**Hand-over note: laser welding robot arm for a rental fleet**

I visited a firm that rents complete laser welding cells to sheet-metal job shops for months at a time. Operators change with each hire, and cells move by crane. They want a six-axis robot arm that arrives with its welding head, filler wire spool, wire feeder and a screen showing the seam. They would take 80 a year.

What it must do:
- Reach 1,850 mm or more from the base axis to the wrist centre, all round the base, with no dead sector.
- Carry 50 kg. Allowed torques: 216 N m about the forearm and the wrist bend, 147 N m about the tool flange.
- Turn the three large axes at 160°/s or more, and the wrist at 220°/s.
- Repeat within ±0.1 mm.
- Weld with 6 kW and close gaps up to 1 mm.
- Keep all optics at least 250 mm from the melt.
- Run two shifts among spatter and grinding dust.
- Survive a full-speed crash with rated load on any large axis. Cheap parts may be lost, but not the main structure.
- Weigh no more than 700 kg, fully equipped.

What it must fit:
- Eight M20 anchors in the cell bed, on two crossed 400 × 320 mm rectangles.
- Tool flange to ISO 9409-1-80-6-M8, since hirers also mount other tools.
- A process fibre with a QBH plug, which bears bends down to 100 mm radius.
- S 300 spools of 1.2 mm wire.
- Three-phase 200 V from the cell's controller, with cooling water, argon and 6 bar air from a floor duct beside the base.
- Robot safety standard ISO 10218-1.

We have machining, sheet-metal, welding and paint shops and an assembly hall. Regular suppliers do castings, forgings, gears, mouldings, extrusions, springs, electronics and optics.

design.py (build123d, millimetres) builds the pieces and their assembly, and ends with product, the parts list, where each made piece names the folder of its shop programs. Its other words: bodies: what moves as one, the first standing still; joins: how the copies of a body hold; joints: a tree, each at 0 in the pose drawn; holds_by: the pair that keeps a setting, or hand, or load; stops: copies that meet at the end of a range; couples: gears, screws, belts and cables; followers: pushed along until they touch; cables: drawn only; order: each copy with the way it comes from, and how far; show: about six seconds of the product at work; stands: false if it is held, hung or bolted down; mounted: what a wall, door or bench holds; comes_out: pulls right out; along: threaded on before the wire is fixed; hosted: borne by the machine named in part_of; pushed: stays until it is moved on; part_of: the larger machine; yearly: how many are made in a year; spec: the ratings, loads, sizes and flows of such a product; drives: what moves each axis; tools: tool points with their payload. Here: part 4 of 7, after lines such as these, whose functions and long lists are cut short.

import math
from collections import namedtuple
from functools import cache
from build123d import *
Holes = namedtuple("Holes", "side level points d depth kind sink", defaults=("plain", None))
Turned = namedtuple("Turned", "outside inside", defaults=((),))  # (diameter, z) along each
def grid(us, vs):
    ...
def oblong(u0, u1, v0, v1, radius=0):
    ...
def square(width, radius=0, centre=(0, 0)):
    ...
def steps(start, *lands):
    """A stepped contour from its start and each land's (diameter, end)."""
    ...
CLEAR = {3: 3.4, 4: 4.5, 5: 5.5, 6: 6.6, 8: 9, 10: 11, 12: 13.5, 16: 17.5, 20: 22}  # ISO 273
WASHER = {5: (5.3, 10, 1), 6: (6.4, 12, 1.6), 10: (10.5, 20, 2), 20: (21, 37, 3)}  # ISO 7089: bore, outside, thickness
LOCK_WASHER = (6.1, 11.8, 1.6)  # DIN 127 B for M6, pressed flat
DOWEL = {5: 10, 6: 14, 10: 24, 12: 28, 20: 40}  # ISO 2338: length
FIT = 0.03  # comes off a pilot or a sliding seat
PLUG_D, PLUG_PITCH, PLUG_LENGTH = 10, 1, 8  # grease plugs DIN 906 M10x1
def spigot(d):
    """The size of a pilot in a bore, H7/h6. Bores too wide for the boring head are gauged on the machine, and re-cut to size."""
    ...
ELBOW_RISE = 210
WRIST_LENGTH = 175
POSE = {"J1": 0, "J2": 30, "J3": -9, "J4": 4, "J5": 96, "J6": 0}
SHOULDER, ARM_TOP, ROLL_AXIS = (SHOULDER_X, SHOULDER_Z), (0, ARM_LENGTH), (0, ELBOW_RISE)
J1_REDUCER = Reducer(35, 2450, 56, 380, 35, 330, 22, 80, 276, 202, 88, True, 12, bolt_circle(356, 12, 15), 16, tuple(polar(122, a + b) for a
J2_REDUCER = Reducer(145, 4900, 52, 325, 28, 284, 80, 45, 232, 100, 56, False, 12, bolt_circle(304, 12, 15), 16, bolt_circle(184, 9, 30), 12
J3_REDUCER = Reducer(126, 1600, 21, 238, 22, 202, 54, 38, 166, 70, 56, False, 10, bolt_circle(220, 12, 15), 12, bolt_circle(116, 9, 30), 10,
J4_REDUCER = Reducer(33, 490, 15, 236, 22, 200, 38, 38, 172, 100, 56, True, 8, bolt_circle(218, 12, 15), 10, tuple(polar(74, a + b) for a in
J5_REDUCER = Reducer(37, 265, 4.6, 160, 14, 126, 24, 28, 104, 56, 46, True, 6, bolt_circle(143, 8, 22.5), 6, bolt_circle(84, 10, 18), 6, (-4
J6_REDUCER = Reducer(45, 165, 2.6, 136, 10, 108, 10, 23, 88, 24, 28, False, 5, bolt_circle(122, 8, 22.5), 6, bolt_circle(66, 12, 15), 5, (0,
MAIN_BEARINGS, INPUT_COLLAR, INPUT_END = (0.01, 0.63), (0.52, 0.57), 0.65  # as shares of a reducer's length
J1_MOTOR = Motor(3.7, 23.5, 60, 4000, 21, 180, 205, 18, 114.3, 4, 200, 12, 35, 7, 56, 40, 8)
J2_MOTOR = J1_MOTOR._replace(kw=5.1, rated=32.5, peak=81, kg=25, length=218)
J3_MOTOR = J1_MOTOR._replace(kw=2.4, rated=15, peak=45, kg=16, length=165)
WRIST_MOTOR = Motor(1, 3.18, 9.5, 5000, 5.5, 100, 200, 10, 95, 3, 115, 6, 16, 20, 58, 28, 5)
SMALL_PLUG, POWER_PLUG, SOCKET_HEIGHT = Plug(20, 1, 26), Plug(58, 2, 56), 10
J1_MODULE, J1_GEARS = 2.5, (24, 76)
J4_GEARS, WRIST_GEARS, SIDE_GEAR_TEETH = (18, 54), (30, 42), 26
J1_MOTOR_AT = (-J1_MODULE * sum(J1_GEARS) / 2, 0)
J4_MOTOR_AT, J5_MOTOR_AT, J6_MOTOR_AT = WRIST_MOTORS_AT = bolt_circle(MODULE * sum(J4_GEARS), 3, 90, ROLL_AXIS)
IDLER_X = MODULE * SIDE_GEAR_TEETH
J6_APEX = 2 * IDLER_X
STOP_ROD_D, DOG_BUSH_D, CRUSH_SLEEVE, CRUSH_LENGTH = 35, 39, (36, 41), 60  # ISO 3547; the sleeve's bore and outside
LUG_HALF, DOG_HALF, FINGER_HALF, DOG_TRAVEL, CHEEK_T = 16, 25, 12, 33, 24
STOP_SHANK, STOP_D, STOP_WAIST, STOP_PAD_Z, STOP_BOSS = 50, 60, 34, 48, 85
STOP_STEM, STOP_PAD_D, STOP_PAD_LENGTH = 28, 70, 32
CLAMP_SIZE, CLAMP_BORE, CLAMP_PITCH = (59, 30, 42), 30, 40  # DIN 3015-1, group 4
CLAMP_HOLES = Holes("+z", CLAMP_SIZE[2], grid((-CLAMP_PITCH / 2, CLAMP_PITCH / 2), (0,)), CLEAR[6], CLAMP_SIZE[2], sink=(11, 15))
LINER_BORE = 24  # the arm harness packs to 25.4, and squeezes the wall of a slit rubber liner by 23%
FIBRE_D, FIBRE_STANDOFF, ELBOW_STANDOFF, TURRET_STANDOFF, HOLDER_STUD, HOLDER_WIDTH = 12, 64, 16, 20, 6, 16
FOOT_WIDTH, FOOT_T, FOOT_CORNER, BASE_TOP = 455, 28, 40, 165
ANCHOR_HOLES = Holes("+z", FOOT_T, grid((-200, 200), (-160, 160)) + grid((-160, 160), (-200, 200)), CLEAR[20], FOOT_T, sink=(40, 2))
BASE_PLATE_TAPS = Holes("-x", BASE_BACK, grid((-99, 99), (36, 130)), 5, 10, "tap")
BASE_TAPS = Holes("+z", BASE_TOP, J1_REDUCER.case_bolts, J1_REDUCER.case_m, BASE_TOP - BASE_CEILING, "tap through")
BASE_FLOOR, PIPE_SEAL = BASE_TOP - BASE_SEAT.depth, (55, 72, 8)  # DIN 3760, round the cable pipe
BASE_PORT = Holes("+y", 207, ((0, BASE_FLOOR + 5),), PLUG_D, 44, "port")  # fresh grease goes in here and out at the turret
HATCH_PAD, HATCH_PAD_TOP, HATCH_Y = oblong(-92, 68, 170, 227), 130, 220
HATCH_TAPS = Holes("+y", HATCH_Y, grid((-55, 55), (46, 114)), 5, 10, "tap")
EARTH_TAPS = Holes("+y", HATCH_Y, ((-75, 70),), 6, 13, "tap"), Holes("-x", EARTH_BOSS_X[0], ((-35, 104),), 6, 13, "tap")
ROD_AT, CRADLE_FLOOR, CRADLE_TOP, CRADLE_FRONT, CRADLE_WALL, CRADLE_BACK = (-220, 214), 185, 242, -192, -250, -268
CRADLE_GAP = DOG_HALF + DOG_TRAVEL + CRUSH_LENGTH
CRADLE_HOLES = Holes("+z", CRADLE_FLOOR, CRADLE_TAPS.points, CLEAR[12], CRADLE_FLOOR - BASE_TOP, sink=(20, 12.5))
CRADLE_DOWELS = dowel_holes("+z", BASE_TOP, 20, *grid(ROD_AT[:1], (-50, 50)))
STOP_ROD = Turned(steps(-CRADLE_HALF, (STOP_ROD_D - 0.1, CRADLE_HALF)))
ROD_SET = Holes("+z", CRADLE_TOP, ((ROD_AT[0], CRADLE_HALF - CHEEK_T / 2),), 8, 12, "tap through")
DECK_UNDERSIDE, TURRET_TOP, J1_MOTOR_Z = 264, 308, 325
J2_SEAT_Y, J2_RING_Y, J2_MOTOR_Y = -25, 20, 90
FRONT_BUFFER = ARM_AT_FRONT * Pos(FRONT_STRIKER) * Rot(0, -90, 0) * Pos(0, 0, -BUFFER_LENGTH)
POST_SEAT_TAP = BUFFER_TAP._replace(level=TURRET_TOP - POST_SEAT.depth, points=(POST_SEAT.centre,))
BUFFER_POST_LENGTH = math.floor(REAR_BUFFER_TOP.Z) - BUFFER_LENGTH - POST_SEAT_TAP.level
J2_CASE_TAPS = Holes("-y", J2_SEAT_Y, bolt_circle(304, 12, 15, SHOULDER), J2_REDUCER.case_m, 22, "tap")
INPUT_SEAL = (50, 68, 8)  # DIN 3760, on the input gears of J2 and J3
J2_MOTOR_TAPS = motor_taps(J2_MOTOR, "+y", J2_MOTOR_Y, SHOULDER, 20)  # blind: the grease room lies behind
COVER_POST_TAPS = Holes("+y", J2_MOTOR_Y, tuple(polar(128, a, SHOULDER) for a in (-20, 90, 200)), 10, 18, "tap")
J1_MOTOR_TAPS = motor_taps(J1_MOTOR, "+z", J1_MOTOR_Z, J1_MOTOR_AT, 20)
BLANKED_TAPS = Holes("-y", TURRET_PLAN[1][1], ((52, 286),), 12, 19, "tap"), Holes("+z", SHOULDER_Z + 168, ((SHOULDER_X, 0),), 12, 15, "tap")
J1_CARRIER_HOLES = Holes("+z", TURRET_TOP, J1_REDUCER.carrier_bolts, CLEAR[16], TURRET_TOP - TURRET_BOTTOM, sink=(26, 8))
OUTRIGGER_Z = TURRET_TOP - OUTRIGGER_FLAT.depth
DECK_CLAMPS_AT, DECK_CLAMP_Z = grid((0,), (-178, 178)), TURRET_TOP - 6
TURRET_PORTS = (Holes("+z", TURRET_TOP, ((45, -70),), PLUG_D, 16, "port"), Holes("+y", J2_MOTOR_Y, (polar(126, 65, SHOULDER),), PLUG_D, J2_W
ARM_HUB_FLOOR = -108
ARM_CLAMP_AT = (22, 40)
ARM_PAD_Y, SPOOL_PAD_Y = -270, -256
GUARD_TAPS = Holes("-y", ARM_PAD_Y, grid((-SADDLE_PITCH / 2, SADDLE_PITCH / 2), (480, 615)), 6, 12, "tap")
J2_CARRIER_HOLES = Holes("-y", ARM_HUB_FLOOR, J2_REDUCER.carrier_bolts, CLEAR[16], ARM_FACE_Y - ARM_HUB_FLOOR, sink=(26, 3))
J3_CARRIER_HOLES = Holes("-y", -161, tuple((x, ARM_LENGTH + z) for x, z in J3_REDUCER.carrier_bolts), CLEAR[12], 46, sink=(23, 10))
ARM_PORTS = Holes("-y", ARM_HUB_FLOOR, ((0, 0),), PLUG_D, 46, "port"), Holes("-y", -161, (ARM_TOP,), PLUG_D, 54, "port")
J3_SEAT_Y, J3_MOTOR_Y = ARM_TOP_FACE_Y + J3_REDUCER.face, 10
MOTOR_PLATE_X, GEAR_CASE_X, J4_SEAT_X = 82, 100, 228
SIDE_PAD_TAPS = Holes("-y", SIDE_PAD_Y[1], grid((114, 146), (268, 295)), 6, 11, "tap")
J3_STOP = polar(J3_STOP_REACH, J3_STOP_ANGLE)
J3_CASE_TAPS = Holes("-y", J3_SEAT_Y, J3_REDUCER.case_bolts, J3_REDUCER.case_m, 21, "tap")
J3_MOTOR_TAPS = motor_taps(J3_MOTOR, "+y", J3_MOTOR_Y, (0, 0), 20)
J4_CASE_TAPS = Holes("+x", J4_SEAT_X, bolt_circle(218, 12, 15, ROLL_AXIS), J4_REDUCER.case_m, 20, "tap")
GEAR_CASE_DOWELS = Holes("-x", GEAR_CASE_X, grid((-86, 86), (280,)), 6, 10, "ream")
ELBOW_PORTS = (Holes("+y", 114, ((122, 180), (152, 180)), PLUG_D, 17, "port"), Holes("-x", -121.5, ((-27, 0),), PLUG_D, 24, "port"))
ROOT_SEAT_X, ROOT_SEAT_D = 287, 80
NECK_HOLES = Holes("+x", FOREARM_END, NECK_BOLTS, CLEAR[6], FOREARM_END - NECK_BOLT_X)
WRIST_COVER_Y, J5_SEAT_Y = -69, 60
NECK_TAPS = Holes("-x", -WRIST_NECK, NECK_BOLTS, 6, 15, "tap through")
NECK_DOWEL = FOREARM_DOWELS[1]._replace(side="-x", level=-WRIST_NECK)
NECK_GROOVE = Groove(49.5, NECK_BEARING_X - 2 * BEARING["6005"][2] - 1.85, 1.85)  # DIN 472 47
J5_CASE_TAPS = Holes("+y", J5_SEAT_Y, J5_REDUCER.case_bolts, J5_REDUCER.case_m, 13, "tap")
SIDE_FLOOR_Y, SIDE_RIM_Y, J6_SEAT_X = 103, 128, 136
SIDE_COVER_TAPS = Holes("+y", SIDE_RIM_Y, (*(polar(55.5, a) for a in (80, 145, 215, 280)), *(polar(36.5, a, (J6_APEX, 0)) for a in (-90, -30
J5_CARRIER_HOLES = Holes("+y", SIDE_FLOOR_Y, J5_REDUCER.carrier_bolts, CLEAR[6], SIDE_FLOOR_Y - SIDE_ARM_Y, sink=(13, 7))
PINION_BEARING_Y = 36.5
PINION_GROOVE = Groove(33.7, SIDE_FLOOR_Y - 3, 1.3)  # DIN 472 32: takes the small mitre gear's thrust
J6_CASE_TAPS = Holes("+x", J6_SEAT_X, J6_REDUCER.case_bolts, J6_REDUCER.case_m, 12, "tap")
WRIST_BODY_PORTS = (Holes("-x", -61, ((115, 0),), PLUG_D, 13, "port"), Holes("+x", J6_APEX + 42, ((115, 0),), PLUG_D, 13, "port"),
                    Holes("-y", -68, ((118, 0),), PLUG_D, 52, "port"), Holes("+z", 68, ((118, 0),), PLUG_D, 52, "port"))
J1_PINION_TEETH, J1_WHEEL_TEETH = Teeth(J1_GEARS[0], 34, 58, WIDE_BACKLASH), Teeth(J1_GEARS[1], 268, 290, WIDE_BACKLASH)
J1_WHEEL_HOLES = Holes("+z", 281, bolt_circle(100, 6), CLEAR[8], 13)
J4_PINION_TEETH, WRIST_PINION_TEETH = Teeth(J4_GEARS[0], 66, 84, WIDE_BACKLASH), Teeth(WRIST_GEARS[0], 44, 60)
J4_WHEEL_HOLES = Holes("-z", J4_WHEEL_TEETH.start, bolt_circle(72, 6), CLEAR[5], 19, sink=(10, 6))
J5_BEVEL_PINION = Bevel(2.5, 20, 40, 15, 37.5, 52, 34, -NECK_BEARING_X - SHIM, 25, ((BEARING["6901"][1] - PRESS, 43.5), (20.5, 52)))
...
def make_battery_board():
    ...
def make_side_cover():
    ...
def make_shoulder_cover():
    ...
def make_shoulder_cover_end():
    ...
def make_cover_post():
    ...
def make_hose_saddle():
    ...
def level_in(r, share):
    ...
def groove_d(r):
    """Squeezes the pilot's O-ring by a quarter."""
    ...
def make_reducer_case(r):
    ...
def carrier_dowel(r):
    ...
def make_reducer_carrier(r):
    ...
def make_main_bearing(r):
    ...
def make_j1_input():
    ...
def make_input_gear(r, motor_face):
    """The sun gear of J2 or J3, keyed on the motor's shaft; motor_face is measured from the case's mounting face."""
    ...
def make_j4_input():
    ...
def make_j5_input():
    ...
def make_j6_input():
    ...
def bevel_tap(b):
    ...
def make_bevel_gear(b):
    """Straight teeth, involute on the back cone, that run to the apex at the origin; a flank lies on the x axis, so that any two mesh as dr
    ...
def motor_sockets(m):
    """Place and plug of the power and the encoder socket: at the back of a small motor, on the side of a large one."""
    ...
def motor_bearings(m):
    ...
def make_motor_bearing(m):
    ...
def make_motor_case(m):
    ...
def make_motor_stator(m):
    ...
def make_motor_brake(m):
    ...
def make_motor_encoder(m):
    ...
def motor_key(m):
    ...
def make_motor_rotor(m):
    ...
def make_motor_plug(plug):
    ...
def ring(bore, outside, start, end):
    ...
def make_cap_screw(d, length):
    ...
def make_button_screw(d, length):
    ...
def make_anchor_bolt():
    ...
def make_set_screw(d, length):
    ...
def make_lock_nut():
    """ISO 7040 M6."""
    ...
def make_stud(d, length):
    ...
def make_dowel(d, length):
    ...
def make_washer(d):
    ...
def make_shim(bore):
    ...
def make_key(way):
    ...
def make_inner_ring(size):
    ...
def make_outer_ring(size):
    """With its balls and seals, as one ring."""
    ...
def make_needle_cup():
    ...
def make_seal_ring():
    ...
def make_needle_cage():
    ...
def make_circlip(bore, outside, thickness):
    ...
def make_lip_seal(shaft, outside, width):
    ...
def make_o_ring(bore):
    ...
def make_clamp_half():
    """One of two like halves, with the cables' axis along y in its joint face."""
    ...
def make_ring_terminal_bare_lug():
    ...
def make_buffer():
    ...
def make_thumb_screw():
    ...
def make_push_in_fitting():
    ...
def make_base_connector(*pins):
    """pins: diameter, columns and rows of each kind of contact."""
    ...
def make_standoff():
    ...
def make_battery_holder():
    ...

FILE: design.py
def make_hinge_half(moving):
    """About its pin: the leaf on the door has the middle knuckle, the one on the sill the pin and the outer knuckles."""
    with BuildPart() as half:
        if moving:
            prism("y", oblong(-20, 20, 4, 16), 3, 5)
            prism("x", ((0, 0), (5, 4), (5, 7), (0, 3)), -9.8, 9.8)
            rod("x", 6, -9.8, 9.8)
            rod("x", 3.1, -10, 10, mode=CUT)
        else:
            prism("y", oblong(-20, 20, -16, -4), 4.5, 6.5)
            for end in (-20, 20):
                prism("x", ((0, 0), (6.5, -4), (6.5, -7), (0, -3)), end / 2, end)
                rod("x", 6, end / 2, end)
            rod("x", 3, -10, 10)
    return half.part


def make_collision_sensor():
    with BuildPart() as housing:
        turn(Turned((*steps(ADAPTER_END - 4, (spigot(ADAPTER.inside[0][0]), ADAPTER_END)), (112, ADAPTER_END), *steps(ADAPTER_END + 6, (SENSOR_D, SENSOR_GAP[0])))))
        with Locations((0, 0, SENSOR_PIVOT)):
            Sphere(SENSOR_BALL / 2 + FIT, mode=CUT)
        rod("z", SENSOR_HOLES[1].sink[0], ADAPTER_END, SENSOR_GAP[0], SENSOR_HOLES[1].points, CUT)
        machine(SENSOR_HOLES[0], SENSOR_SOCKET, SENSOR_DOWEL._replace(side="-z"))
    return housing.part


def make_sensor_plate():
    with BuildPart() as plate:
        turn(Turned(steps(SENSOR_GAP[1], (SENSOR_D, SENSOR_END))))
        with Locations((0, 0, SENSOR_PIVOT)):
            Sphere(SENSOR_BALL / 2)
        rod("z", SENSOR_HOLES[0].sink[0], SENSOR_GAP[1], SENSOR_END, SENSOR_HOLES[0].points, CUT)
        machine(SENSOR_HOLES[1], BRACKET_DOWELS[0]._replace(side="+z"))
    return plate.part


def make_sensor_plug():
    return turned(Turned((*steps(-6, (SENSOR_SOCKET.d, 0), (12, 18)), (7, SENSOR_PLUG_LENGTH))))


def make_sensor_switch():
    return milled("z", oblong(106, 152, -15, 15, 5), -90, SWITCH_TAPS.level, Holes("-z", -90, SWITCH_TAPS.points, CLEAR[4], 28))


def make_lens(focal_length):
    """Plano-convex, with a flat rim round its crown."""
    radius, edge = (SILICA_INDEX - 1) * focal_length, APERTURE / 2 - 1
    with BuildPart() as lens:
        with BuildSketch(Plane.XZ):
            with BuildLine():
                crown = RadiusArc((0, LENS_T + radius - math.sqrt(radius**2 - edge**2)), (edge, LENS_T), radius)
                Polyline(crown @ 1, (LENS_D / 2 - FIT, LENS_T), (LENS_D / 2 - FIT, 0), (0, 0), crown @ 0)
            make_face()
        revolve(axis=Axis.Z)
    return lens.part


def make_beam_splitter():
    """A mirror at 45 degrees in a sleeve."""
    with BuildPart() as splitter:
        with Locations(Rot(0, -45, 0)):
            Box(90, 70, 5)
        rod("z", 55, -SPLITTER_HALF, SPLITTER_HALF, mode=Mode.INTERSECT)
        add(ring(APERTURE + 2, 60 - FIT, -SPLITTER_HALF, SPLITTER_HALF))
        rod("x", CAMERA_PORT.d, 18, 31, mode=CUT)
    return splitter.part


def make_rotator():
    with BuildPart() as rotator:
        prism("z", square(2 * BLOCK, 6), ROTATOR_Z, SPLITTER_Z[0])
        rod("z", 60 - FIT, SPLITTER_Z[0], SPLITTER_Z[0] + 3)
        turn(Turned(steps(ROTATOR_Z, (60, ROTATOR_Z + 4), (APERTURE, 62), (62, 118), (APERTURE, SPLITTER_Z[0] + 3))), 0, CUT)
        rod("z", CLEAR[5], ROTATOR_Z, SPLITTER_Z[0], OPTICS_BOLTS, CUT)
        machine(VALVE_TAPS)
    return rotator.part


def make_rotator_cell():
    with BuildPart() as cell:
        prism("y", ((-30, 86), (30, 86), (30, 92.2), (-30, 92)), -30, 30)  # the wedge: the focus circles 1.7 across
        rod("z", 50, 80, 100, mode=Mode.INTERSECT)
        add(ring(APERTURE, 61.9, 62.1, 117.9))
    return cell.part


def make_fibre_receiver():
    with BuildPart() as receiver:
        turn(Turned(steps(-9, (SLEEVE_BORE - 2 * CENTRING_PLAY, 0), (64, 8), (44, 62), (38, RECEIVER_LENGTH)), steps(-9, (20, QBH_TIP), (QBH_NOSE, RECEIVER_LENGTH))))
        for axis in "xy":  # water in and out
            rod(axis, 10, 18, NIPPLE_END, [(0, NIPPLE_Z)])
        rod("x", 6, -NIPPLE_END, -18, grid((0,), BRANCHES_Z))  # and the branch through the head
        rod("z", RECEIVER_TAPS.d + 2 * CENTRING_PLAY, 0, 8, RECEIVER_TAPS.points, CUT)
    return receiver.part


def make_camera():
    with BuildPart() as camera:
        add(blank("x", oblong(-33, 33, CAMERA_Z - 20, CAMERA_Z + 20, 4), BLOCK, 5, (CLEAR[4], CAMERA_TAPS.points)))
        rod("x", 30, BLOCK + 5, BLOCK + 14, CAMERA_PORT.points)
        prism("x", square(32, 3, (0, CAMERA_Z)), BLOCK + 14, BLOCK + 43)
    return camera.part


def make_glass_drawer():
    with BuildPart() as drawer:
        add(blank("x", oblong(-44, 44, DRAWER_Z - 14, DRAWER_Z + 14, 4), BLOCK, 4, (CLEAR[4], DRAWER_TAPS.points)))
        prism("x", oblong(-30.8, 30.8, DRAWER_Z - 8.8, DRAWER_Z + 8.8, 8.4), -30, BLOCK)
        rod("z", APERTURE, DRAWER_Z - 9, DRAWER_Z + 9, mode=CUT)
        rod("z", LENS_D, DRAWER_Z - 1, DRAWER_Z + 1.2, mode=CUT)
    return drawer.part


def make_glass_monitor():
    return milled("x", oblong(-24, 24, -236, -164, 6), BLOCK, BLOCK + 28, Holes("+x", BLOCK + 28, MONITOR_TAPS.points, CLEAR[4], 28))


def make_gas_valve():
    with BuildPart() as valve:
        add(blank("x", oblong(-34, 34, 56, 88, 3), BLOCK, 28, (CLEAR[4], VALVE_TAPS.points)))
        prism("y", oblong(BLOCK + 28, BLOCK + 66, 18, 86, 4), -18, 18)
    return valve.part


def make_fibre_plug():
    with BuildPart() as plug:
        turn(Turned((*steps(QBH_TIP, (QBH_NOSE, RECEIVER_LENGTH), (QBH_D, QBH_BODY_END)), (22, QBH_BODY_END), (FIBRE_D + 4, QBH_END))))
        rod("y", 6, 0, QBH_NIPPLE_END, grid((0,), QBH_NIPPLES))  # water in and out
    return plug.part


def make_focus_nut():
    with BuildPart() as nut:
        turn(Turned(steps(-FOCUS_NUT_T, (FOCUS_NUT_D, 0)), steps(-FOCUS_NUT_T, (FOCUS_THREAD.d, 0))))
        with PolarLocations(FOCUS_NUT_D / 2, 4, 45):
            Box(2 * FOCUS_NUT_SLOT[0], FOCUS_NUT_SLOT[1], 2 * FOCUS_NUT_T, mode=CUT)
    return nut.part


def make_conduit_elbow():
    x, y, z = CONDUIT_AT
    with BuildPart() as elbow:
        prism("x", square(CONDUIT_D + 2, 5, (y, z)), x - 38, x)
        with BuildSketch(across("x", x)):
            with Locations((y, z)):
                Circle(CONDUIT_D / 2)
        revolve(axis=Axis((x, y, z - CONDUIT_BEND), (0, 1, 0)), revolution_arc=CONDUIT_TURN)
        machine(CONDUIT_TAPS)
    return elbow.part


# ---------------------------------------------------------------- places


def meshing(phase, toward, teeth, mate_teeth):
    """The turn of a gear that meshes, in the direction toward, with one that is turned by phase."""
    return (toward + 180 + 180 / mate_teeth - (phase - toward) * teeth / mate_teeth) % (360 / mate_teeth)


def wrist_motor(at, gears):
    toward = math.degrees(math.atan2(at[1] - ELBOW_RISE, at[0]))
    return ELBOW * spot("+x", MOTOR_PLATE_X, at), Rot(0, 0, meshing(POSE["J4"], toward, gears[1], gears[0]))


def seats(frame, holes, lift=0):
    """The places of the screws in a pattern: on the floors of its counterbores, or so far above its face."""
    return [frame * spot(holes.side, holes.level, at) * Pos(0, 0, lift - (holes.sink[1] if holes.sink else 0)) for at in holes.points]


def spread(frame, points, z=0):
    return [frame * Pos(u, v, z) for u, v in points]


def up(z):
    return Pos(0, 0, z)


def under(frame, points, z):
    """Places beneath a face, looking down."""
    return [place * FLIP for place in spread(frame, points, z)]


def bevel_screw(frame, b):
    """Where a bevel gear's set screw stands with its tip on the shaft."""
    return seats(frame, bevel_tap(b), 4 - bevel_tap(b).depth)[0]


def clamp_halves(*frames):
    return [frame * up(CLAMP_SIZE[2] / 2) * side for frame in frames for side in (FLIP, Location())]


def dowels(frame, *patterns):
    return [place for holes in patterns for place in seats(frame, holes, -DOWEL[holes.d] / 2)]


def astride(frame, at, heading, turn=0):
    """A place on a cable, with z along it; x is turned about it from the frame's z."""
    heading = Vector(heading).normalized()
    return frame * Plane(at, Vector(0, 0, 1) - heading * heading.Z, heading).location * Rot(0, 0, turn)


def plugs(motors, kind):
    return [drive * socket for drive, motor in motors for socket, plug in motor_sockets(motor) if plug is kind]


FLIP = Rot(180, 0, 0)
J1_UNIT = spot("+z", BASE_TOP)
J2_UNIT, J2_OUT = TURRET * spot("-y", J2_SEAT_Y, SHOULDER), ARM * spot("-y", J2_SEAT_Y)
J3_UNIT, J3_OUT = ELBOW * spot("-y", J3_SEAT_Y), ARM * spot("-y", J3_SEAT_Y, ARM_TOP)
J4_UNIT, J4_OUT = ELBOW * spot("+x", J4_SEAT_X, ROLL_AXIS), FOREARM * spot("+x", J4_SEAT_X)
J5_UNIT, J5_OUT = NECK * spot("+y", J5_SEAT_Y), WRIST * spot("+y", J5_SEAT_Y)
J6_UNIT, TOOL = WRIST * spot("+x", J6_SEAT_X), FLANGE * spot("+x", 0)
J1_OUT, J6_OUT = TURRET * J1_UNIT, TOOL * up(J6_SEAT_X - WRIST_LENGTH)

J1_DRIVE = TURRET * spot("-z", J1_MOTOR_Z, J1_MOTOR_AT) * Rot(0, 0, 180)
J2_DRIVE = TURRET * spot("-y", J2_MOTOR_Y, SHOULDER) * Rot(0, 0, -90)
J3_DRIVE = ELBOW * spot("-y", J3_MOTOR_Y) * Rot(0, 0, 180)
(J4_DRIVE, J4_MESH), (J5_DRIVE, J5_MESH), (J6_DRIVE, J6_MESH) = wrist_motor(J4_MOTOR_AT, J4_GEARS), wrist_motor(J5_MOTOR_AT, WRIST_GEARS), wrist_motor(J6_MOTOR_AT, WRIST_GEARS)
J1_ROTOR, J4_ROTOR, J5_ROTOR, J6_ROTOR = J1_DRIVE * Rot(0, 0, 180 / J1_GEARS[0]), J4_DRIVE * J4_MESH, J5_DRIVE * J5_MESH, J6_DRIVE * J6_MESH
WRIST_DRIVES = J4_DRIVE, J5_DRIVE, J6_DRIVE
WRIST_MOTOR_BEARINGS = [drive * seat for drive in WRIST_DRIVES for seat in motor_bearings(WRIST_MOTOR)]
MOTORS = (J1_DRIVE, J1_MOTOR), (J2_DRIVE, J2_MOTOR), (J3_DRIVE, J3_MOTOR), *((drive, WRIST_MOTOR) for drive in WRIST_DRIVES)

SHAFTS, CROSS = FOREARM * spot("+x", 0), NECK * spot("+y", 0)
IDLER_TURN = meshing(-POSE["J5"], 0, SIDE_GEAR_TEETH, SIDE_GEAR_TEETH)
PINION_TURN = meshing(IDLER_TURN, 0, SIDE_GEAR_TEETH, SIDE_GEAR_TEETH)
IDLER = WRIST * spot("+y", 0, (IDLER_X, 0)) * Rot(0, 0, IDLER_TURN)
PINION = WRIST * spot("+y", 0, (J6_APEX, 0)) * Rot(0, 0, PINION_TURN + 180)  # its set screw looks out of the opening for J6
J6_INPUT = WRIST * spot("+x", J6_APEX) * Rot(0, 0, -PINION_TURN)

BOARD = spot("-y", HATCH_Y - STANDOFF, BOARD_AT) * Rot(0, 0, 90)
BATTERIES = spot("-y", HATCH_Y, BATTERY_AT) * Rot(0, 0, 90)
CONNECTORS = [spot("-x", CONNECTOR_TAPS.level, at) for at in CONNECTORS_AT]
SPOOL = ARM * spot("-y", SPOOL_PAD_Y - PLATE_T, SPOOL_AT)
TURRET_SADDLE = TURRET * spot("+z", OUTRIGGER_Z + PLATE_T, OUTRIGGER_SADDLE_AT) * Rot(0, 0, OUTRIGGER_SADDLE_TURN)
ARM_SADDLE = ARM * spot("-y", SPOOL_PAD_Y - PLATE_T, (0, SPOOL_AT[1]))
ARM_GUARD = ARM * spot("-y", ARM_PAD_Y, (0, GUARD_TAPS.points[0][1] - GUARD_HOLES[0][1]))
TOP_GUARD = ARM * spot("-y", ARM_PAD_Y - PLATE_T, ELBOW_SADDLE_AT) * Rot(0, 0, ELBOW_SADDLE_TURN)
ELBOW_SADDLE = ELBOW * spot("+z", SUPPORT_TOP, SUPPORT_SADDLE_AT) * Rot(0, 0, 90)
MOUTHS = [saddle * Rot(0, 0, turn) * Pos(0, length / 2, 0)
          for saddle, length, turn in ((TURRET_SADDLE, SADDLE_LENGTH, 0), (TURRET_SADDLE, SADDLE_LENGTH, 180), (ARM_SADDLE, SADDLE_LENGTH, 180), (TOP_GUARD, GUARD_LENGTH, 0))]
RIGHT_CLAMP, LEFT_CLAMP = spread(TURRET, DECK_CLAMPS_AT, DECK_CLAMP_Z)
ARM_CLAMP = ARM * spot("-y", ARM_HUB_FLOOR, ARM_CLAMP_AT)
ELBOW_CLAMP = ELBOW * spot("-y", STAND_Y, STAND_CLAMP_AT) * Rot(0, 0, 90)
J1_STOP, J2_POST, J3_POST = spot("+y", 0, ROD_AT), seats(TURRET, POST_SEAT_TAP)[0], ELBOW * spot("-y", J3_SEAT_Y, J3_STOP)
EARTHS = [seats(BASE, tap)[0] * Rot(0, 0, turn) for tap, turn in zip(EARTH_TAPS, (180, 90))]
FEED_ROLL = FEEDER * spot("+y", WIRE_LINE[0], FEED_ROLL_AT)
LATCH_PLACES = spread(FEEDER, LATCHES, BOX_HEIGHT + BOX_T)
COLLIMATOR_CELL, FOCUS_CELL = HEAD * up(COLLIMATOR_START), HEAD * up(FOCUS_LENS_Z + LENS_T + CELL_LENGTH) * FLIP
LANCE = HEAD * Pos(*LANCE_AT)
LINER_GLAND, BOX_STUD = (FEEDER * spot("+x", BOX_LENGTH, at) for at in (WIRE_LINE, BOX_STUD_AT))
SENSOR_PLUG = seats(TOOL, SENSOR_SOCKET)[0]
*FIBRE_HOLDERS, ELBOW_FIBRE_HOLDER = [seats(frame, tap)[0] * Rot(0, 0, turn) for frame, tap, turn in zip((ARM, ARM, ELBOW), FIBRE_TAPS, (5, 14, -70))]
HEAD_FIBRE_HOLDER = seats(HEAD, HEAD_FIBRE_TAP)[0]
PACK_HOLDER, TURRET_FIBRE_HOLDER = (seats(TURRET, tap)[0] * Rot(0, 0, turn) for tap, turn in ((PACK_TAP, -90), (TURRET_FIBRE_TAP, -50)))
WATER_HOLDER = ELBOW * spot("+y", STAND_Y + STAND_T, WATER_TAP.points[0]) * Rot(0, 0, -110)
# Straps bind a water hose, the fibre and the wire liner to the conduit, the gas tube to the other hose, and the blue hoses to each other, to the dress pack and to the harness
CONDUIT_STRAPS = astride(ELBOW, (607, -31, 411), (11, -16, 2), -46), astride(HEAD, (99, -271, 270), (5, 17, 5), -15), astride(HEAD, (159, -93, 328), (3, 14, 14), -12)
FIBRE_STRAPS = CONDUIT_STRAPS[0] * up(20) * Rot(0, 0, 90), CONDUIT_STRAPS[1] * up(-20) * Rot(0, 0, 51)
LINER_STRAP = CONDUIT_STRAPS[0] * up(10) * Rot(0, 0, 160)
GAS_STRAPS = astride(ELBOW, (679, -13, 313), (12, -16, -1), 59), astride(HEAD, (48, -351, 208), (5, 19, -3), 55)
SADDLE_STRAP, MOUTH_STRAP = astride(TURRET_SADDLE, (8, SADDLE_LENGTH / 2 + 12, 19), (0, 1, 0), -58), ARM * Pos(ARM_MOUTH) * Rot(0, 0, 184)
WATER_STRAPS = astride(TURRET, (-196, -295, 152), (5, -4.5, -7), -19), astride(TURRET, (155, -329, 175), (12, 5, 5), 18)
HOSE_TIE, FLEX_TIE, GAS_RING = astride(ELBOW, (240, 0, 517), (1, 0, 0)), astride(ELBOW, (361, -343, 203), (10, -5, 0)), astride(HEAD, (220, -110, 351), (-10, 5, -1))
PACK_TIES = [saddle * Pos(at) * Rot(-90, 0, 0) for saddle, at in ((ARM_SADDLE, (0, SADDLE_LENGTH / 2 + 10, 27)), (ARM_GUARD, (-8, GUARD_LENGTH / 2 + 10, 33)))]
SPIRAL = astride(ELBOW, (398, 17, 438), (19, 4, -2))


def copies(piece, places):
    return [place * piece for place in places]


if __name__ == "__main__":
    large_motor_key = make_key(motor_key(J1_MOTOR))
    input_seal = make_lip_seal(*INPUT_SEAL)
    harness_clamp = make_clamp_half()
    grease_plug = make_set_screw(PLUG_D, PLUG_LENGTH)
    wrist_rotor = make_motor_rotor(WRIST_MOTOR)
    wrist_motor_bearing = make_motor_bearing(WRIST_MOTOR)
    wrist_motor_key = make_key(motor_key(WRIST_MOTOR))
    wrist_pinion = make_wrist_pinion()
    end_washer = make_end_washer()
    motor_plug = make_motor_plug(SMALL_PLUG)
    power_plug = make_motor_plug(POWER_PLUG)
    bearing_6005_outer = make_outer_ring("6005")
    mitre_gear = make_bevel_gear(MITRE_GEAR)
    mitre_key = make_key(CROSS_KEY)
    bearing_6201_inner = make_inner_ring("6201")
    bearing_6201_outer = make_outer_ring("6201")
    circlip = make_circlip(SIDE_GROOVE.d, 16, 1)
    bore_circlip = make_circlip(27.5, PINION_GROOVE.d, 1.2)
    side_gear = make_side_gear()
    side_key = make_key(SIDE_KEY)
    small_mitre_gear = make_bevel_gear(SMALL_MITRE_GEAR)
    small_mitre_key = make_key(PINION_KEY)
    gear_set_screw = make_set_screw(4, 4)
    hose_saddle = make_hose_saddle()
    saddle_nut = make_lock_nut()
    thumb_screw = make_thumb_screw()
    push_in_fitting = make_push_in_fitting()
    assembly = Compound(children=[
        BASE * make_base(),  # Base-1
        *copies(make_washer(20), seats(BASE, ANCHOR_HOLES)),  # Anchor washer
        *copies(make_anchor_bolt(), seats(BASE, ANCHOR_HOLES, WASHER[20][2])),  # Anchor bolt
        BASE * make_connector_plate(),  # Connector plate-1
        *copies(make_cap_screw(5, 12), seats(BASE, BASE_PLATE_TAPS, CONNECTOR_PLATE_T)),  # Connector plate screw
        CONNECTORS[0] * make_base_connector((8, (-8, 8), (-22, 0, 22)), (2.5, (-9, 0, 9), (-46, 46))),  # Base connector-1
        CONNECTORS[1] * make_base_connector((6, (-8, 8), (-37, -22)), (4, (-10, 0, 10), (-7, 7, 22)), (2.5, (-12, -4, 4, 12), (34, 41))),  # Arm connector-1
        CONNECTORS[2] * make_base_connector((1.6, (-9, -3, 3, 9), range(-45, 46, 6))),  # Signal connector-1
        *copies(make_cap_screw(4, 8), seats(BASE, CONNECTOR_TAPS, 4)),  # Connector screw
        BASE * make_battery_cover(),  # Battery cover-1
        *copies(make_cap_screw(5, 12), seats(BASE, HATCH_TAPS, CONNECTOR_PLATE_T)),  # Battery cover screw
        *copies(make_standoff(), seats(BASE, BOARD_TAPS)),  # Standoff
        BOARD * make_battery_board(),  # Battery board-1
        *copies(make_button_screw(3, 6), spread(BOARD, BOARD_HOLES, BOARD_T)),  # Board screw
        BATTERIES * make_battery_holder(),  # Battery holder-1
        *copies(make_button_screw(3, 6), spread(BATTERIES, BATTERY_SCREWS, 3)),  # Holder screw
        *copies(make_dowel(*CELL), spread(BATTERIES, BATTERY_CELLS, 3)),  # Battery pack
        *copies(make_ring_terminal_bare_lug(), EARTHS),  # Earth terminal
        *copies(make_washer(6), [place * up(RING_TERMINAL_BARE_T) for place in EARTHS]),  # Earth washer
        *copies(ring(*LOCK_WASHER[:2], 0, LOCK_WASHER[2]), [place * up(EARTH_GRIP - LOCK_WASHER[2]) for place in EARTHS]),  # Earth lock washer
        *copies(make_cap_screw(6, 16), [place * up(EARTH_GRIP) for place in EARTHS]),  # Earth screw
        up(BASE_FLOOR - PIPE_SEAL[2]) * make_lip_seal(*PIPE_SEAL),  # Pipe seal-1
        BASE * make_stop_cradle(),  # Stop cradle-1
        *copies(make_cap_screw(12, 35), seats(BASE, CRADLE_HOLES)),  # Cradle bolt
        *copies(make_dowel(CRADLE_DOWELS.d, DOWEL[CRADLE_DOWELS.d]), seats(BASE, CRADLE_DOWELS, -CRADLE_DOWELS.depth)),  # Cradle dowel
        J1_STOP * make_stop_rod(),  # Stop rod-1
        seats(BASE, ROD_SET, ROD_AT[1] + STOP_ROD.outside[0][0] / 2 + 8 - CRADLE_TOP)[0] * make_set_screw(8, 8),  # Rod set screw-1
        BASE * make_stop_dog(),  # Stop dog-1
        J1_STOP * ring(STOP_ROD_D, DOG_BUSH_D, -DOG_HALF, DOG_HALF),  # Dog bush-1
        *copies(make_crush_sleeve(), [J1_STOP * side * up(-CRADLE_GAP) for side in (Location(), FLIP)]),  # Crush sleeve
        J1_UNIT * make_reducer_case(J1_REDUCER),  # J1 reducer case-1
        *copies(make_main_bearing(J1_REDUCER), [J1_UNIT * up(level_in(J1_REDUCER, share)) for share in MAIN_BEARINGS]),  # J1 main bearing
        J1_OUT * make_reducer_carrier(J1_REDUCER),  # J1 carrier-1
        dowels(J1_OUT, carrier_dowel(J1_REDUCER))[0] * make_dowel(12, DOWEL[12]),  # J1 dowel-1
        J1_UNIT * up(O_RING_Z) * make_o_ring(groove_d(J1_REDUCER)),  # J1 O-ring-1
        J1_OUT * make_j1_input(),  # J1 input gear-1
        *copies(make_cap_screw(12, 60), seats(BASE, BASE_TAPS, J1_REDUCER.flange_t)),  # J1 case bolt
        TURRET * make_j1_centre_gear(),  # J1 centre gear-1
        *copies(make_cap_screw(8, 25), seats(TURRET, J1_WHEEL_HOLES)),  # Centre gear screw
        TURRET * make_turret(),  # Turret-1
        TURRET * make_cable_pipe(),  # Cable pipe-1
        *copies(make_cap_screw(12, 12), [seats(TURRET, tap)[0] for tap in BLANKED_TAPS]),  # Blanking screw
        *copies(make_cap_screw(16, 80), seats(TURRET, J1_CARRIER_HOLES)),  # J1 carrier bolt

        J1_DRIVE * make_motor_case(J1_MOTOR),  # J1 motor-1
        J1_DRIVE * make_motor_stator(J1_MOTOR),  # J1 stator-1
        J1_DRIVE * make_motor_brake(J1_MOTOR),  # J1 brake-1
        J1_DRIVE * make_motor_encoder(J1_MOTOR),  # J1 encoder-1
        J1_ROTOR * make_motor_rotor(J1_MOTOR),  # J1 rotor-1
        *copies(make_motor_bearing(J1_MOTOR), [J1_DRIVE * seat for seat in motor_bearings(J1_MOTOR)]),  # J1 motor bearing
        *copies(make_cap_screw(12, 35), seats(TURRET, J1_MOTOR_TAPS, J1_MOTOR.flange_t)),  # J1 motor bolt
        J1_ROTOR * make_j1_pinion(),  # J1 pinion-1
        J1_ROTOR * up(J1_PINION_TEETH.end) * make_large_end_washer(),  # Large end washer-1
        J1_ROTOR * up(J1_PINION_TEETH.end + 3) * make_cap_screw(8, 20),  # J1 pinion screw-1
        J2_UNIT * make_reducer_case(J2_REDUCER),  # J2 reducer case-1
        *copies(make_main_bearing(J2_REDUCER), [J2_UNIT * up(level_in(J2_REDUCER, share)) for share in MAIN_BEARINGS]),  # J2 main bearing
        J2_OUT * make_reducer_carrier(J2_REDUCER),  # J2 carrier-1
        dowels(J2_OUT, carrier_dowel(J2_REDUCER))[0] * make_dowel(12, DOWEL[12]),  # J2 dowel-1
        J2_UNIT * up(O_RING_Z) * make_o_ring(groove_d(J2_REDUCER)),  # J2 O-ring-1
        J2_UNIT * Rot(0, 0, -90) * make_input_gear(J2_REDUCER, J2_MOTOR_Y - J2_SEAT_Y),  # J2 input gear-1
        J2_UNIT * up(level_in(J2_REDUCER, 0.34)) * make_cap_screw(8, 35),  # J2 sun gear screw-1
        J3_UNIT * up(level_in(J3_REDUCER, 0.34)) * make_cap_screw(8, 25),  # J3 sun gear screw-1
        *copies(make_cap_screw(12, 45), seats(TURRET, J2_CASE_TAPS, J2_REDUCER.flange_t)),  # J2 case bolt
        J2_DRIVE * make_motor_case(J2_MOTOR),  # J2 motor-1
        J2_DRIVE * make_motor_stator(J2_MOTOR),  # J2 stator-1
        J2_DRIVE * make_motor_brake(J2_MOTOR),  # J2 brake-1
        J2_DRIVE * make_motor_encoder(J2_MOTOR),  # J2 encoder-1
        J2_DRIVE * make_motor_rotor(J2_MOTOR),  # J2 rotor-1
        *copies(make_motor_bearing(J2_MOTOR), [J2_DRIVE * seat for seat in motor_bearings(J2_MOTOR)]),  # J2 motor bearing
        *copies(make_cap_screw(12, 35), seats(TURRET, J2_MOTOR_TAPS, J2_MOTOR.flange_t)),  # J2 motor bolt
        ARM * make_lower_arm(),  # Lower arm-1
        *copies(make_cap_screw(16, 60), seats(ARM, J2_CARRIER_HOLES)),  # J2 carrier bolt
        *copies(make_cap_screw(12, 55), seats(ARM, J3_CARRIER_HOLES)),  # J3 carrier bolt
        ELBOW * make_elbow_housing(),  # Elbow housing-1
        *copies(make_button_screw(6, 8), seats(ELBOW, SIDE_PAD_TAPS) + seats(ELBOW, STAND_SPARE_TAPS)),  # Pad screw
        J3_UNIT * make_reducer_case(J3_REDUCER),  # J3 reducer case-1
        *copies(make_main_bearing(J3_REDUCER), [J3_UNIT * up(level_in(J3_REDUCER, share)) for share in MAIN_BEARINGS]),  # J3 main bearing
        J3_OUT * make_reducer_carrier(J3_REDUCER),  # J3 carrier-1
        dowels(J3_OUT, carrier_dowel(J3_REDUCER))[0] * make_dowel(10, DOWEL[10]),  # J3 dowel-1
        J3_UNIT * up(O_RING_Z) * make_o_ring(groove_d(J3_REDUCER)),  # J3 O-ring-1
        J3_UNIT * Rot(0, 0, 180) * make_input_gear(J3_REDUCER, J3_MOTOR_Y - J3_SEAT_Y),  # J3 input gear-1
        *copies(make_cap_screw(10, 40), seats(ELBOW, J3_CASE_TAPS, J3_REDUCER.flange_t)),  # J3 case bolt
        J3_DRIVE * make_motor_case(J3_MOTOR),  # J3 motor-1
        J3_DRIVE * make_motor_stator(J3_MOTOR),  # J3 stator-1
        J3_DRIVE * make_motor_brake(J3_MOTOR),  # J3 brake-1
        J3_DRIVE * make_motor_encoder(J3_MOTOR),  # J3 encoder-1
        J3_DRIVE * make_motor_rotor(J3_MOTOR),  # J3 rotor-1
        *copies(make_motor_bearing(J3_MOTOR), [J3_DRIVE * seat for seat in motor_bearings(J3_MOTOR)]),  # J3 motor bearing
        *copies(make_cap_screw(12, 35), seats(ELBOW, J3_MOTOR_TAPS, J3_MOTOR.flange_t)),  # J3 motor bolt
        J1_ROTOR * up(motor_key(J1_MOTOR).middle) * large_motor_key,  # Large motor key-1
        J2_DRIVE * up(motor_key(J2_MOTOR).middle) * large_motor_key,  # Large motor key-2
        J3_DRIVE * up(motor_key(J3_MOTOR).middle) * large_motor_key,  # Large motor key-3
        J2_DRIVE * up(7.5) * input_seal,  # Input seal-1
        J3_DRIVE * up(7.5) * input_seal,  # Input seal-2
        J2_POST * up(15) * make_stud(12, 30),  # Buffer stud-1
        J2_POST * make_buffer_post(),  # Buffer post-1
        *copies(make_buffer(), [TURRET * FRONT_BUFFER, J2_POST * up(BUFFER_POST_LENGTH)]),  # Buffer
        J3_POST * make_stop_post(),  # Stop post-1
        J3_POST * up(STOP_PAD_Z) * ring(STOP_STEM, STOP_PAD_D, 0, STOP_PAD_LENGTH),  # Stop pad-1
        J3_POST * up(-STOP_BOSS) * FLIP * make_cap_screw(10, 30),  # Stop screw-1
        *copies(harness_clamp, clamp_halves(RIGHT_CLAMP, LEFT_CLAMP)),  # Harness clamp
        *copies(harness_clamp, clamp_halves(ARM_CLAMP)),  # Harness clamp
        *copies(harness_clamp, clamp_halves(ELBOW_CLAMP)),  # Harness clamp
        *copies(make_cap_screw(6, 35), seats(RIGHT_CLAMP, CLAMP_HOLES) + seats(LEFT_CLAMP, CLAMP_HOLES)),  # Harness clamp screw
        *copies(make_cap_screw(6, 35), seats(ARM_CLAMP, CLAMP_HOLES)),  # Harness clamp screw
        *copies(make_cap_screw(6, 35), seats(ELBOW_CLAMP, CLAMP_HOLES)),  # Harness clamp screw
        *copies(ring(LINER_BORE, CLAMP_BORE, -CLAMP_SIZE[1] / 2, CLAMP_SIZE[1] / 2), [clamp * spot("+y", 0, (0, CLAMP_SIZE[2] / 2)) for clamp in (RIGHT_CLAMP, ARM_CLAMP, ELBOW_CLAMP)]),  # Clamp liner
        seats(BASE, BASE_PORT)[0] * grease_plug,  # Grease plug-1
        *copies(grease_plug, [place for port in TURRET_PORTS for place in seats(TURRET, port)]),  # Grease plug
        *copies(grease_plug, [place for port in ARM_PORTS for place in seats(ARM, port)]),  # Grease plug
        *copies(grease_plug, [place for port in ELBOW_PORTS for place in seats(ELBOW, port)]),  # Grease plug
        *copies(grease_plug, seats(CROSS, WRIST_PORTS)),  # Grease plug
        *copies(grease_plug, [seats(WRIST, port, -1.5)[0] for port in WRIST_BODY_PORTS]),  # Grease plug
        J4_UNIT * make_reducer_case(J4_REDUCER),  # J4 reducer case-1
        *copies(make_main_bearing(J4_REDUCER), [J4_UNIT * up(level_in(J4_REDUCER, share)) for share in MAIN_BEARINGS]),  # J4 main bearing
        J4_OUT * make_reducer_carrier(J4_REDUCER),  # J4 carrier-1
        dowels(J4_OUT, carrier_dowel(J4_REDUCER))[0] * make_dowel(10, DOWEL[10]),  # J4 dowel-1
        J4_UNIT * up(O_RING_Z) * make_o_ring(groove_d(J4_REDUCER)),  # J4 O-ring-1
        J4_OUT * make_j4_input(),  # J4 input gear-1
        *copies(make_cap_screw(8, 40), seats(ELBOW, J4_CASE_TAPS, J4_REDUCER.flange_t)),  # J4 case bolt
        SHAFTS * make_j4_gear(),  # J4 gear-1
        *copies(make_cap_screw(5, 20), seats(SHAFTS, J4_WHEEL_HOLES)),  # J4 gear screw
        SHAFTS * make_j5_gear(),  # J5 gear-1
        SHAFTS * make_j6_gear(),  # J6 gear-1
        ELBOW * make_motor_plate(),  # Motor plate-1
        *copies(make_dowel(6, 18), seats(ELBOW, GEAR_CASE_DOWELS, -9.5)),  # Plate dowel
        *copies(make_cap_screw(8, 35), seats(ELBOW, MOTOR_PLATE_HOLES)),  # Motor plate bolt
        *copies(make_motor_case(WRIST_MOTOR), WRIST_DRIVES),  # Wrist motor
        *copies(make_motor_stator(WRIST_MOTOR), WRIST_DRIVES),  # Wrist stator
        *copies(make_motor_brake(WRIST_MOTOR), WRIST_DRIVES),  # Wrist brake
        *copies(make_motor_encoder(WRIST_MOTOR), WRIST_DRIVES),  # Wrist encoder
        J4_ROTOR * wrist_rotor,  # Wrist rotor-1
        J5_ROTOR * wrist_rotor,  # Wrist rotor-2
        J6_ROTOR * wrist_rotor,  # Wrist rotor-3
        *copies(wrist_motor_bearing, WRIST_MOTOR_BEARINGS[:3]),  # Wrist motor bearing
        WRIST_MOTOR_BEARINGS[3] * wrist_motor_bearing,  # Wrist motor bearing-4
        WRIST_MOTOR_BEARINGS[4] * wrist_motor_bearing,  # Wrist motor bearing-5
        WRIST_MOTOR_BEARINGS[5] * wrist_motor_bearing,  # Wrist motor bearing-6
        *copies(make_cap_screw(6, 20), seats(ELBOW, WRIST_MOTOR_TAPS, WRIST_MOTOR.flange_t)),  # Wrist motor bolt
        J4_ROTOR * up(motor_key(WRIST_MOTOR).middle) * wrist_motor_key,  # Wrist motor key-1
        J5_ROTOR * up(motor_key(WRIST_MOTOR).middle) * wrist_motor_key,  # Wrist motor key-2
        J6_ROTOR * up(motor_key(WRIST_MOTOR).middle) * wrist_motor_key,  # Wrist motor key-3
        J4_ROTOR * make_j4_pinion(),  # J4 pinion-1
        J5_ROTOR * wrist_pinion,  # Wrist pinion-1
        J6_ROTOR * up(WRIST_MOTOR.shoulder + WRIST_PINION_TEETH.end) * FLIP * wrist_pinion,  # Wrist pinion-2
        J4_ROTOR * up(J4_PINION_TEETH.end) * end_washer,  # End washer-1
        J5_ROTOR * up(WRIST_PINION_TEETH.end) * end_washer,  # End washer-2
        J6_ROTOR * up(WRIST_PINION_TEETH.end) * end_washer,  # End washer-3
        J4_ROTOR * up(J4_PINION_TEETH.end + 3) * make_cap_screw(5, 40),  # J4 pinion screw-1
        J5_ROTOR * up(WRIST_PINION_TEETH.end + 3) * make_cap_screw(5, 16),  # Wrist pinion screw-1
        J6_ROTOR * up(WRIST_PINION_TEETH.end + 3) * make_cap_screw(5, 16),  # Wrist pinion screw-2
        *copies(motor_plug, plugs(MOTORS[:2], SMALL_PLUG)),  # Motor plug
        *copies(motor_plug, plugs(MOTORS[2:], SMALL_PLUG)),  # Motor plug
        *copies(power_plug, plugs(MOTORS[:2], POWER_PLUG)),  # Power plug
        plugs(MOTORS[2:], POWER_PLUG)[0] * power_plug,  # Power plug-3
        FOREARM * make_forearm(),  # Forearm-1
        *copies(make_washer(10), spread(SHAFTS, J4_REDUCER.carrier_bolts, ROOT_SEAT_X)),  # J4 carrier washer
        *copies(make_cap_screw(10, 40), spread(SHAFTS, J4_REDUCER.carrier_bolts, ROOT_SEAT_X + WASHER[10][2])),  # J4 carrier bolt
        NECK * make_wrist_housing(),  # Wrist housing-1
        *copies(make_cap_screw(6, 25), seats(NECK, NECK_TAPS, NECK_HOLES.depth)),  # Neck bolt
        dowels(NECK, NECK_DOWEL)[0] * make_dowel(6, DOWEL[6]),  # Neck dowel-1
        SHAFTS * make_j5_shaft(),  # J5 shaft-1
        SHAFTS * make_j6_shaft(),  # J6 shaft-1
        *copies(make_needle_cup(), [SHAFTS * up(x) for x in NEEDLES_X]),  # Needle cup
        SHAFTS * up(SEAL_LAND[0]) * make_seal_ring(),  # Seal ring-1
        *copies(make_needle_cage(), [SHAFTS * up(x) for x in NEEDLES_X]),  # Needle cage
        *copies(make_inner_ring("6005"), [SHAFTS * up(x) for x in J5_BEARINGS_X]),  # Bearing 6005 inner
        SHAFTS * up(J5_BEARINGS_X[0]) * bearing_6005_outer,  # Bearing 6005 outer-1
        *copies(bearing_6005_outer, [SHAFTS * up(x) for x in J5_BEARINGS_X[1:]]),  # Bearing 6005 outer
        NECK * spot("+x", NECK_GROOVE.start + 0.1) * make_circlip(42.5, NECK_GROOVE.d, 1.75),  # Neck circlip-1
        NECK * spot("+x", NECK_GROOVE.start - 9) * make_lip_seal(*NECK_SEAL),  # Neck seal-1
        SHAFTS * up(J5_SHAFT_KEYS[0].middle) * make_key(J5_SHAFT_KEYS[0]),  # J5 gear key-1
        SHAFTS * up(J5_SHAFT_KEYS[1].middle) * make_key(J5_SHAFT_KEYS[1]),  # J5 bevel key-1
        SHAFTS * up(J5_SHAFT_GROOVE.start + 0.1) * make_circlip(J5_SHAFT_GROOVE.d, 30, 1.2),  # J5 circlip-1
        NECK * spot("-x", 0) * make_bevel_gear(J5_BEVEL_PINION),  # J5 bevel pinion-1
        NECK * spot("-x", -J5_BEVEL_PINION.end) * make_shim(J5_BEVEL_PINION.bore),  # J5 pinion shim-1
        SHAFTS * up(J6_BEARING_X) * make_inner_ring("6901"),  # Bearing 6901 inner-1
        SHAFTS * up(J6_BEARING_X) * make_outer_ring("6901"),  # Bearing 6901 outer-1
        CROSS * make_bevel_gear(J5_BEVEL_WHEEL),  # J5 bevel wheel-1
        CROSS * up(J5_BEVEL_WHEEL.end) * make_shim(J5_BEVEL_WHEEL.bore),  # J5 wheel shim-1
        CROSS * up(J5_INPUT_KEY.middle) * make_key(J5_INPUT_KEY),  # J5 input key-1
        J5_UNIT * make_reducer_case(J5_REDUCER),  # J5 reducer case-1
        *copies(make_main_bearing(J5_REDUCER), [J5_UNIT * up(level_in(J5_REDUCER, share)) for share in MAIN_BEARINGS]),  # J5 main bearing
        J5_OUT * make_reducer_carrier(J5_REDUCER),  # J5 carrier-1
        dowels(J5_OUT, carrier_dowel(J5_REDUCER))[0] * make_dowel(6, DOWEL[6]),  # J5 dowel-1
        J5_UNIT * up(O_RING_Z) * make_o_ring(groove_d(J5_REDUCER)),  # J5 O-ring-1
        CROSS * make_j5_input(),  # J5 input gear-1
        *copies(make_cap_screw(6, 25), seats(NECK, J5_CASE_TAPS, J5_REDUCER.flange_t)),  # J5 case bolt
        SHAFTS * up(J6_SHAFT_KEYS[0].middle) * make_key(J6_SHAFT_KEYS[0]),  # J6 gear key-1
        NECK * spot("-x", 0) * mitre_gear,  # Mitre gear-1
        NECK * spot("-y", 0) * mitre_gear,  # Mitre gear-2
        SHAFTS * up(J6_SHAFT_KEYS[1].middle) * mitre_key,  # Mitre key-1
        CROSS * up(CROSS_KEY.middle) * mitre_key,  # Mitre key-2
        CROSS * make_cross_shaft(),  # Cross shaft-1
        SHAFTS * up(GEAR_CASE_X - 10) * bearing_6201_inner,  # Bearing 6201 inner-1
        CROSS * up(-MITRE_BEARING - 10) * bearing_6201_inner,  # Bearing 6201 inner-2
        CROSS * up(SIDE_FLOOR_Y - 10) * bearing_6201_inner,  # Bearing 6201 inner-3
        IDLER * up(IDLER_BEARING_Y) * bearing_6201_inner,  # Bearing 6201 inner-4
        PINION * up(PINION_GROOVE.start - 10) * bearing_6201_inner,  # Bearing 6201 inner-5
        PINION * up(PINION_BEARING_Y) * bearing_6201_inner,  # Bearing 6201 inner-6
        SHAFTS * up(GEAR_CASE_X - 10) * bearing_6201_outer,  # Bearing 6201 outer-1
        CROSS * up(-MITRE_BEARING - 10) * bearing_6201_outer,  # Bearing 6201 outer-2
        CROSS * up(SIDE_FLOOR_Y - 10) * bearing_6201_outer,  # Bearing 6201 outer-3
        IDLER * up(IDLER_BEARING_Y) * bearing_6201_outer,  # Bearing 6201 outer-4
        PINION * up(PINION_GROOVE.start - 10) * bearing_6201_outer,  # Bearing 6201 outer-5
        PINION * up(PINION_BEARING_Y) * bearing_6201_outer,  # Bearing 6201 outer-6
        SHAFTS * up(J6_SHAFT_GROOVE.start + 0.1) * circlip,  # Circlip-1
        CROSS * up(CROSS_GROOVE.start + 0.1) * circlip,  # Circlip-2
        CROSS * up(SIDE_GROOVE.start) * circlip,  # Circlip-3
        IDLER * up(IDLER_PIN_GROOVE.start) * circlip,  # Circlip-4
        PINION * up(SIDE_GROOVE.start) * circlip,  # Circlip-5
        SHAFTS * up(J6_REAR_GROOVE.start + 0.1) * circlip,  # Circlip-6
        SHAFTS * up(J6_GEAR_GROOVE.start) * circlip,  # Circlip-7
        PINION * up(PINION_GROOVE.start) * bore_circlip,  # Pinion circlip-1
        IDLER * up(IDLER_GROOVE.start) * bore_circlip,  # Pinion circlip-2
        PINION * up(PINION_GROOVE.start) * make_spacer(),  # Spacer-1
        CROSS * make_wrist_cover(),  # Wrist cover-1
        *copies(make_cap_screw(5, 16), seats(CROSS, WRIST_COVER_HOLES)),  # Wrist cover screw
        WRIST * make_wrist_body(),  # Wrist body-1
        *copies(make_washer(6), seats(WRIST, J5_CARRIER_HOLES)),  # J5 carrier washer
        *copies(make_cap_screw(6, 20), seats(WRIST, J5_CARRIER_HOLES, WASHER[6][2])),  # J5 carrier bolt
        CROSS * side_gear,  # Side gear-1
        PINION * side_gear,  # Side gear-2
        CROSS * up(SIDE_KEY.middle) * side_key,  # Side key-1
        PINION * up(SIDE_KEY.middle) * side_key,  # Side key-2
        IDLER * make_idler_pin(),  # Idler pin-1
        IDLER * make_idler_gear(),  # Idler gear-1
        PINION * make_pinion_shaft(),  # Pinion shaft-1
        PINION * small_mitre_gear,  # Small mitre gear-1
        J6_INPUT * small_mitre_gear,  # Small mitre gear-2
        PINION * up(PINION_KEY.middle) * small_mitre_key,  # Small mitre key-1
        J6_INPUT * up(PINION_KEY.middle) * small_mitre_key,  # Small mitre key-2
        *copies(make_shim(12), [*(NECK * spot(side, -MITRE_GEAR.end) for side in ("-x", "-y")), *(shaft * up(SMALL_MITRE_GEAR.end) for shaft in (PINION, J6_INPUT))]),  # Mitre shim
        bevel_screw(NECK * spot("-x", 0), J5_BEVEL_PINION) * gear_set_screw,  # Gear set screw-1
        bevel_screw(NECK * spot("-x", 0), MITRE_GEAR) * gear_set_screw,  # Gear set screw-2
        bevel_screw(NECK * spot("-y", 0), MITRE_GEAR) * gear_set_screw,  # Gear set screw-3
        bevel_screw(PINION, SMALL_MITRE_GEAR) * gear_set_screw,  # Gear set screw-4
        WRIST * make_side_cover(),  # Side cover-1
        *copies(make_button_screw(4, 12), seats(WRIST, SIDE_COVER_TAPS, SIDE_COVER_T)),  # Side cover screw
        J6_UNIT * make_reducer_case(J6_REDUCER),  # J6 reducer case-1
        *copies(make_main_bearing(J6_REDUCER), [J6_UNIT * up(level_in(J6_REDUCER, share)) for share in MAIN_BEARINGS]),  # J6 main bearing
        J6_OUT * make_reducer_carrier(J6_REDUCER),  # J6 carrier-1
        dowels(J6_OUT, carrier_dowel(J6_REDUCER))[0] * make_dowel(5, DOWEL[5]),  # J6 dowel-1
        J6_UNIT * up(O_RING_Z) * make_o_ring(groove_d(J6_REDUCER)),  # J6 O-ring-1
        J6_INPUT * make_j6_input(),  # J6 input gear-1
        *copies(make_cap_screw(5, 20), seats(WRIST, J6_CASE_TAPS, J6_REDUCER.flange_t)),  # J6 case bolt
        TOOL * make_tool_flange(),  # Tool flange-1
        *copies(make_cap_screw(6, 16), seats(TOOL, TOOL_FLANGE_HOLES)),  # J6 carrier bolt
        *copies(make_stud(10, 30), seats(TURRET, COVER_POST_TAPS, 15)),  # Post stud
        *copies(make_cover_post(), seats(TURRET, COVER_POST_TAPS, -J2_MOTOR_Y)),  # Cover post
        TURRET * make_shoulder_cover(),  # Shoulder cover-1
        TURRET * make_shoulder_cover_end(),  # Shoulder cover end-1
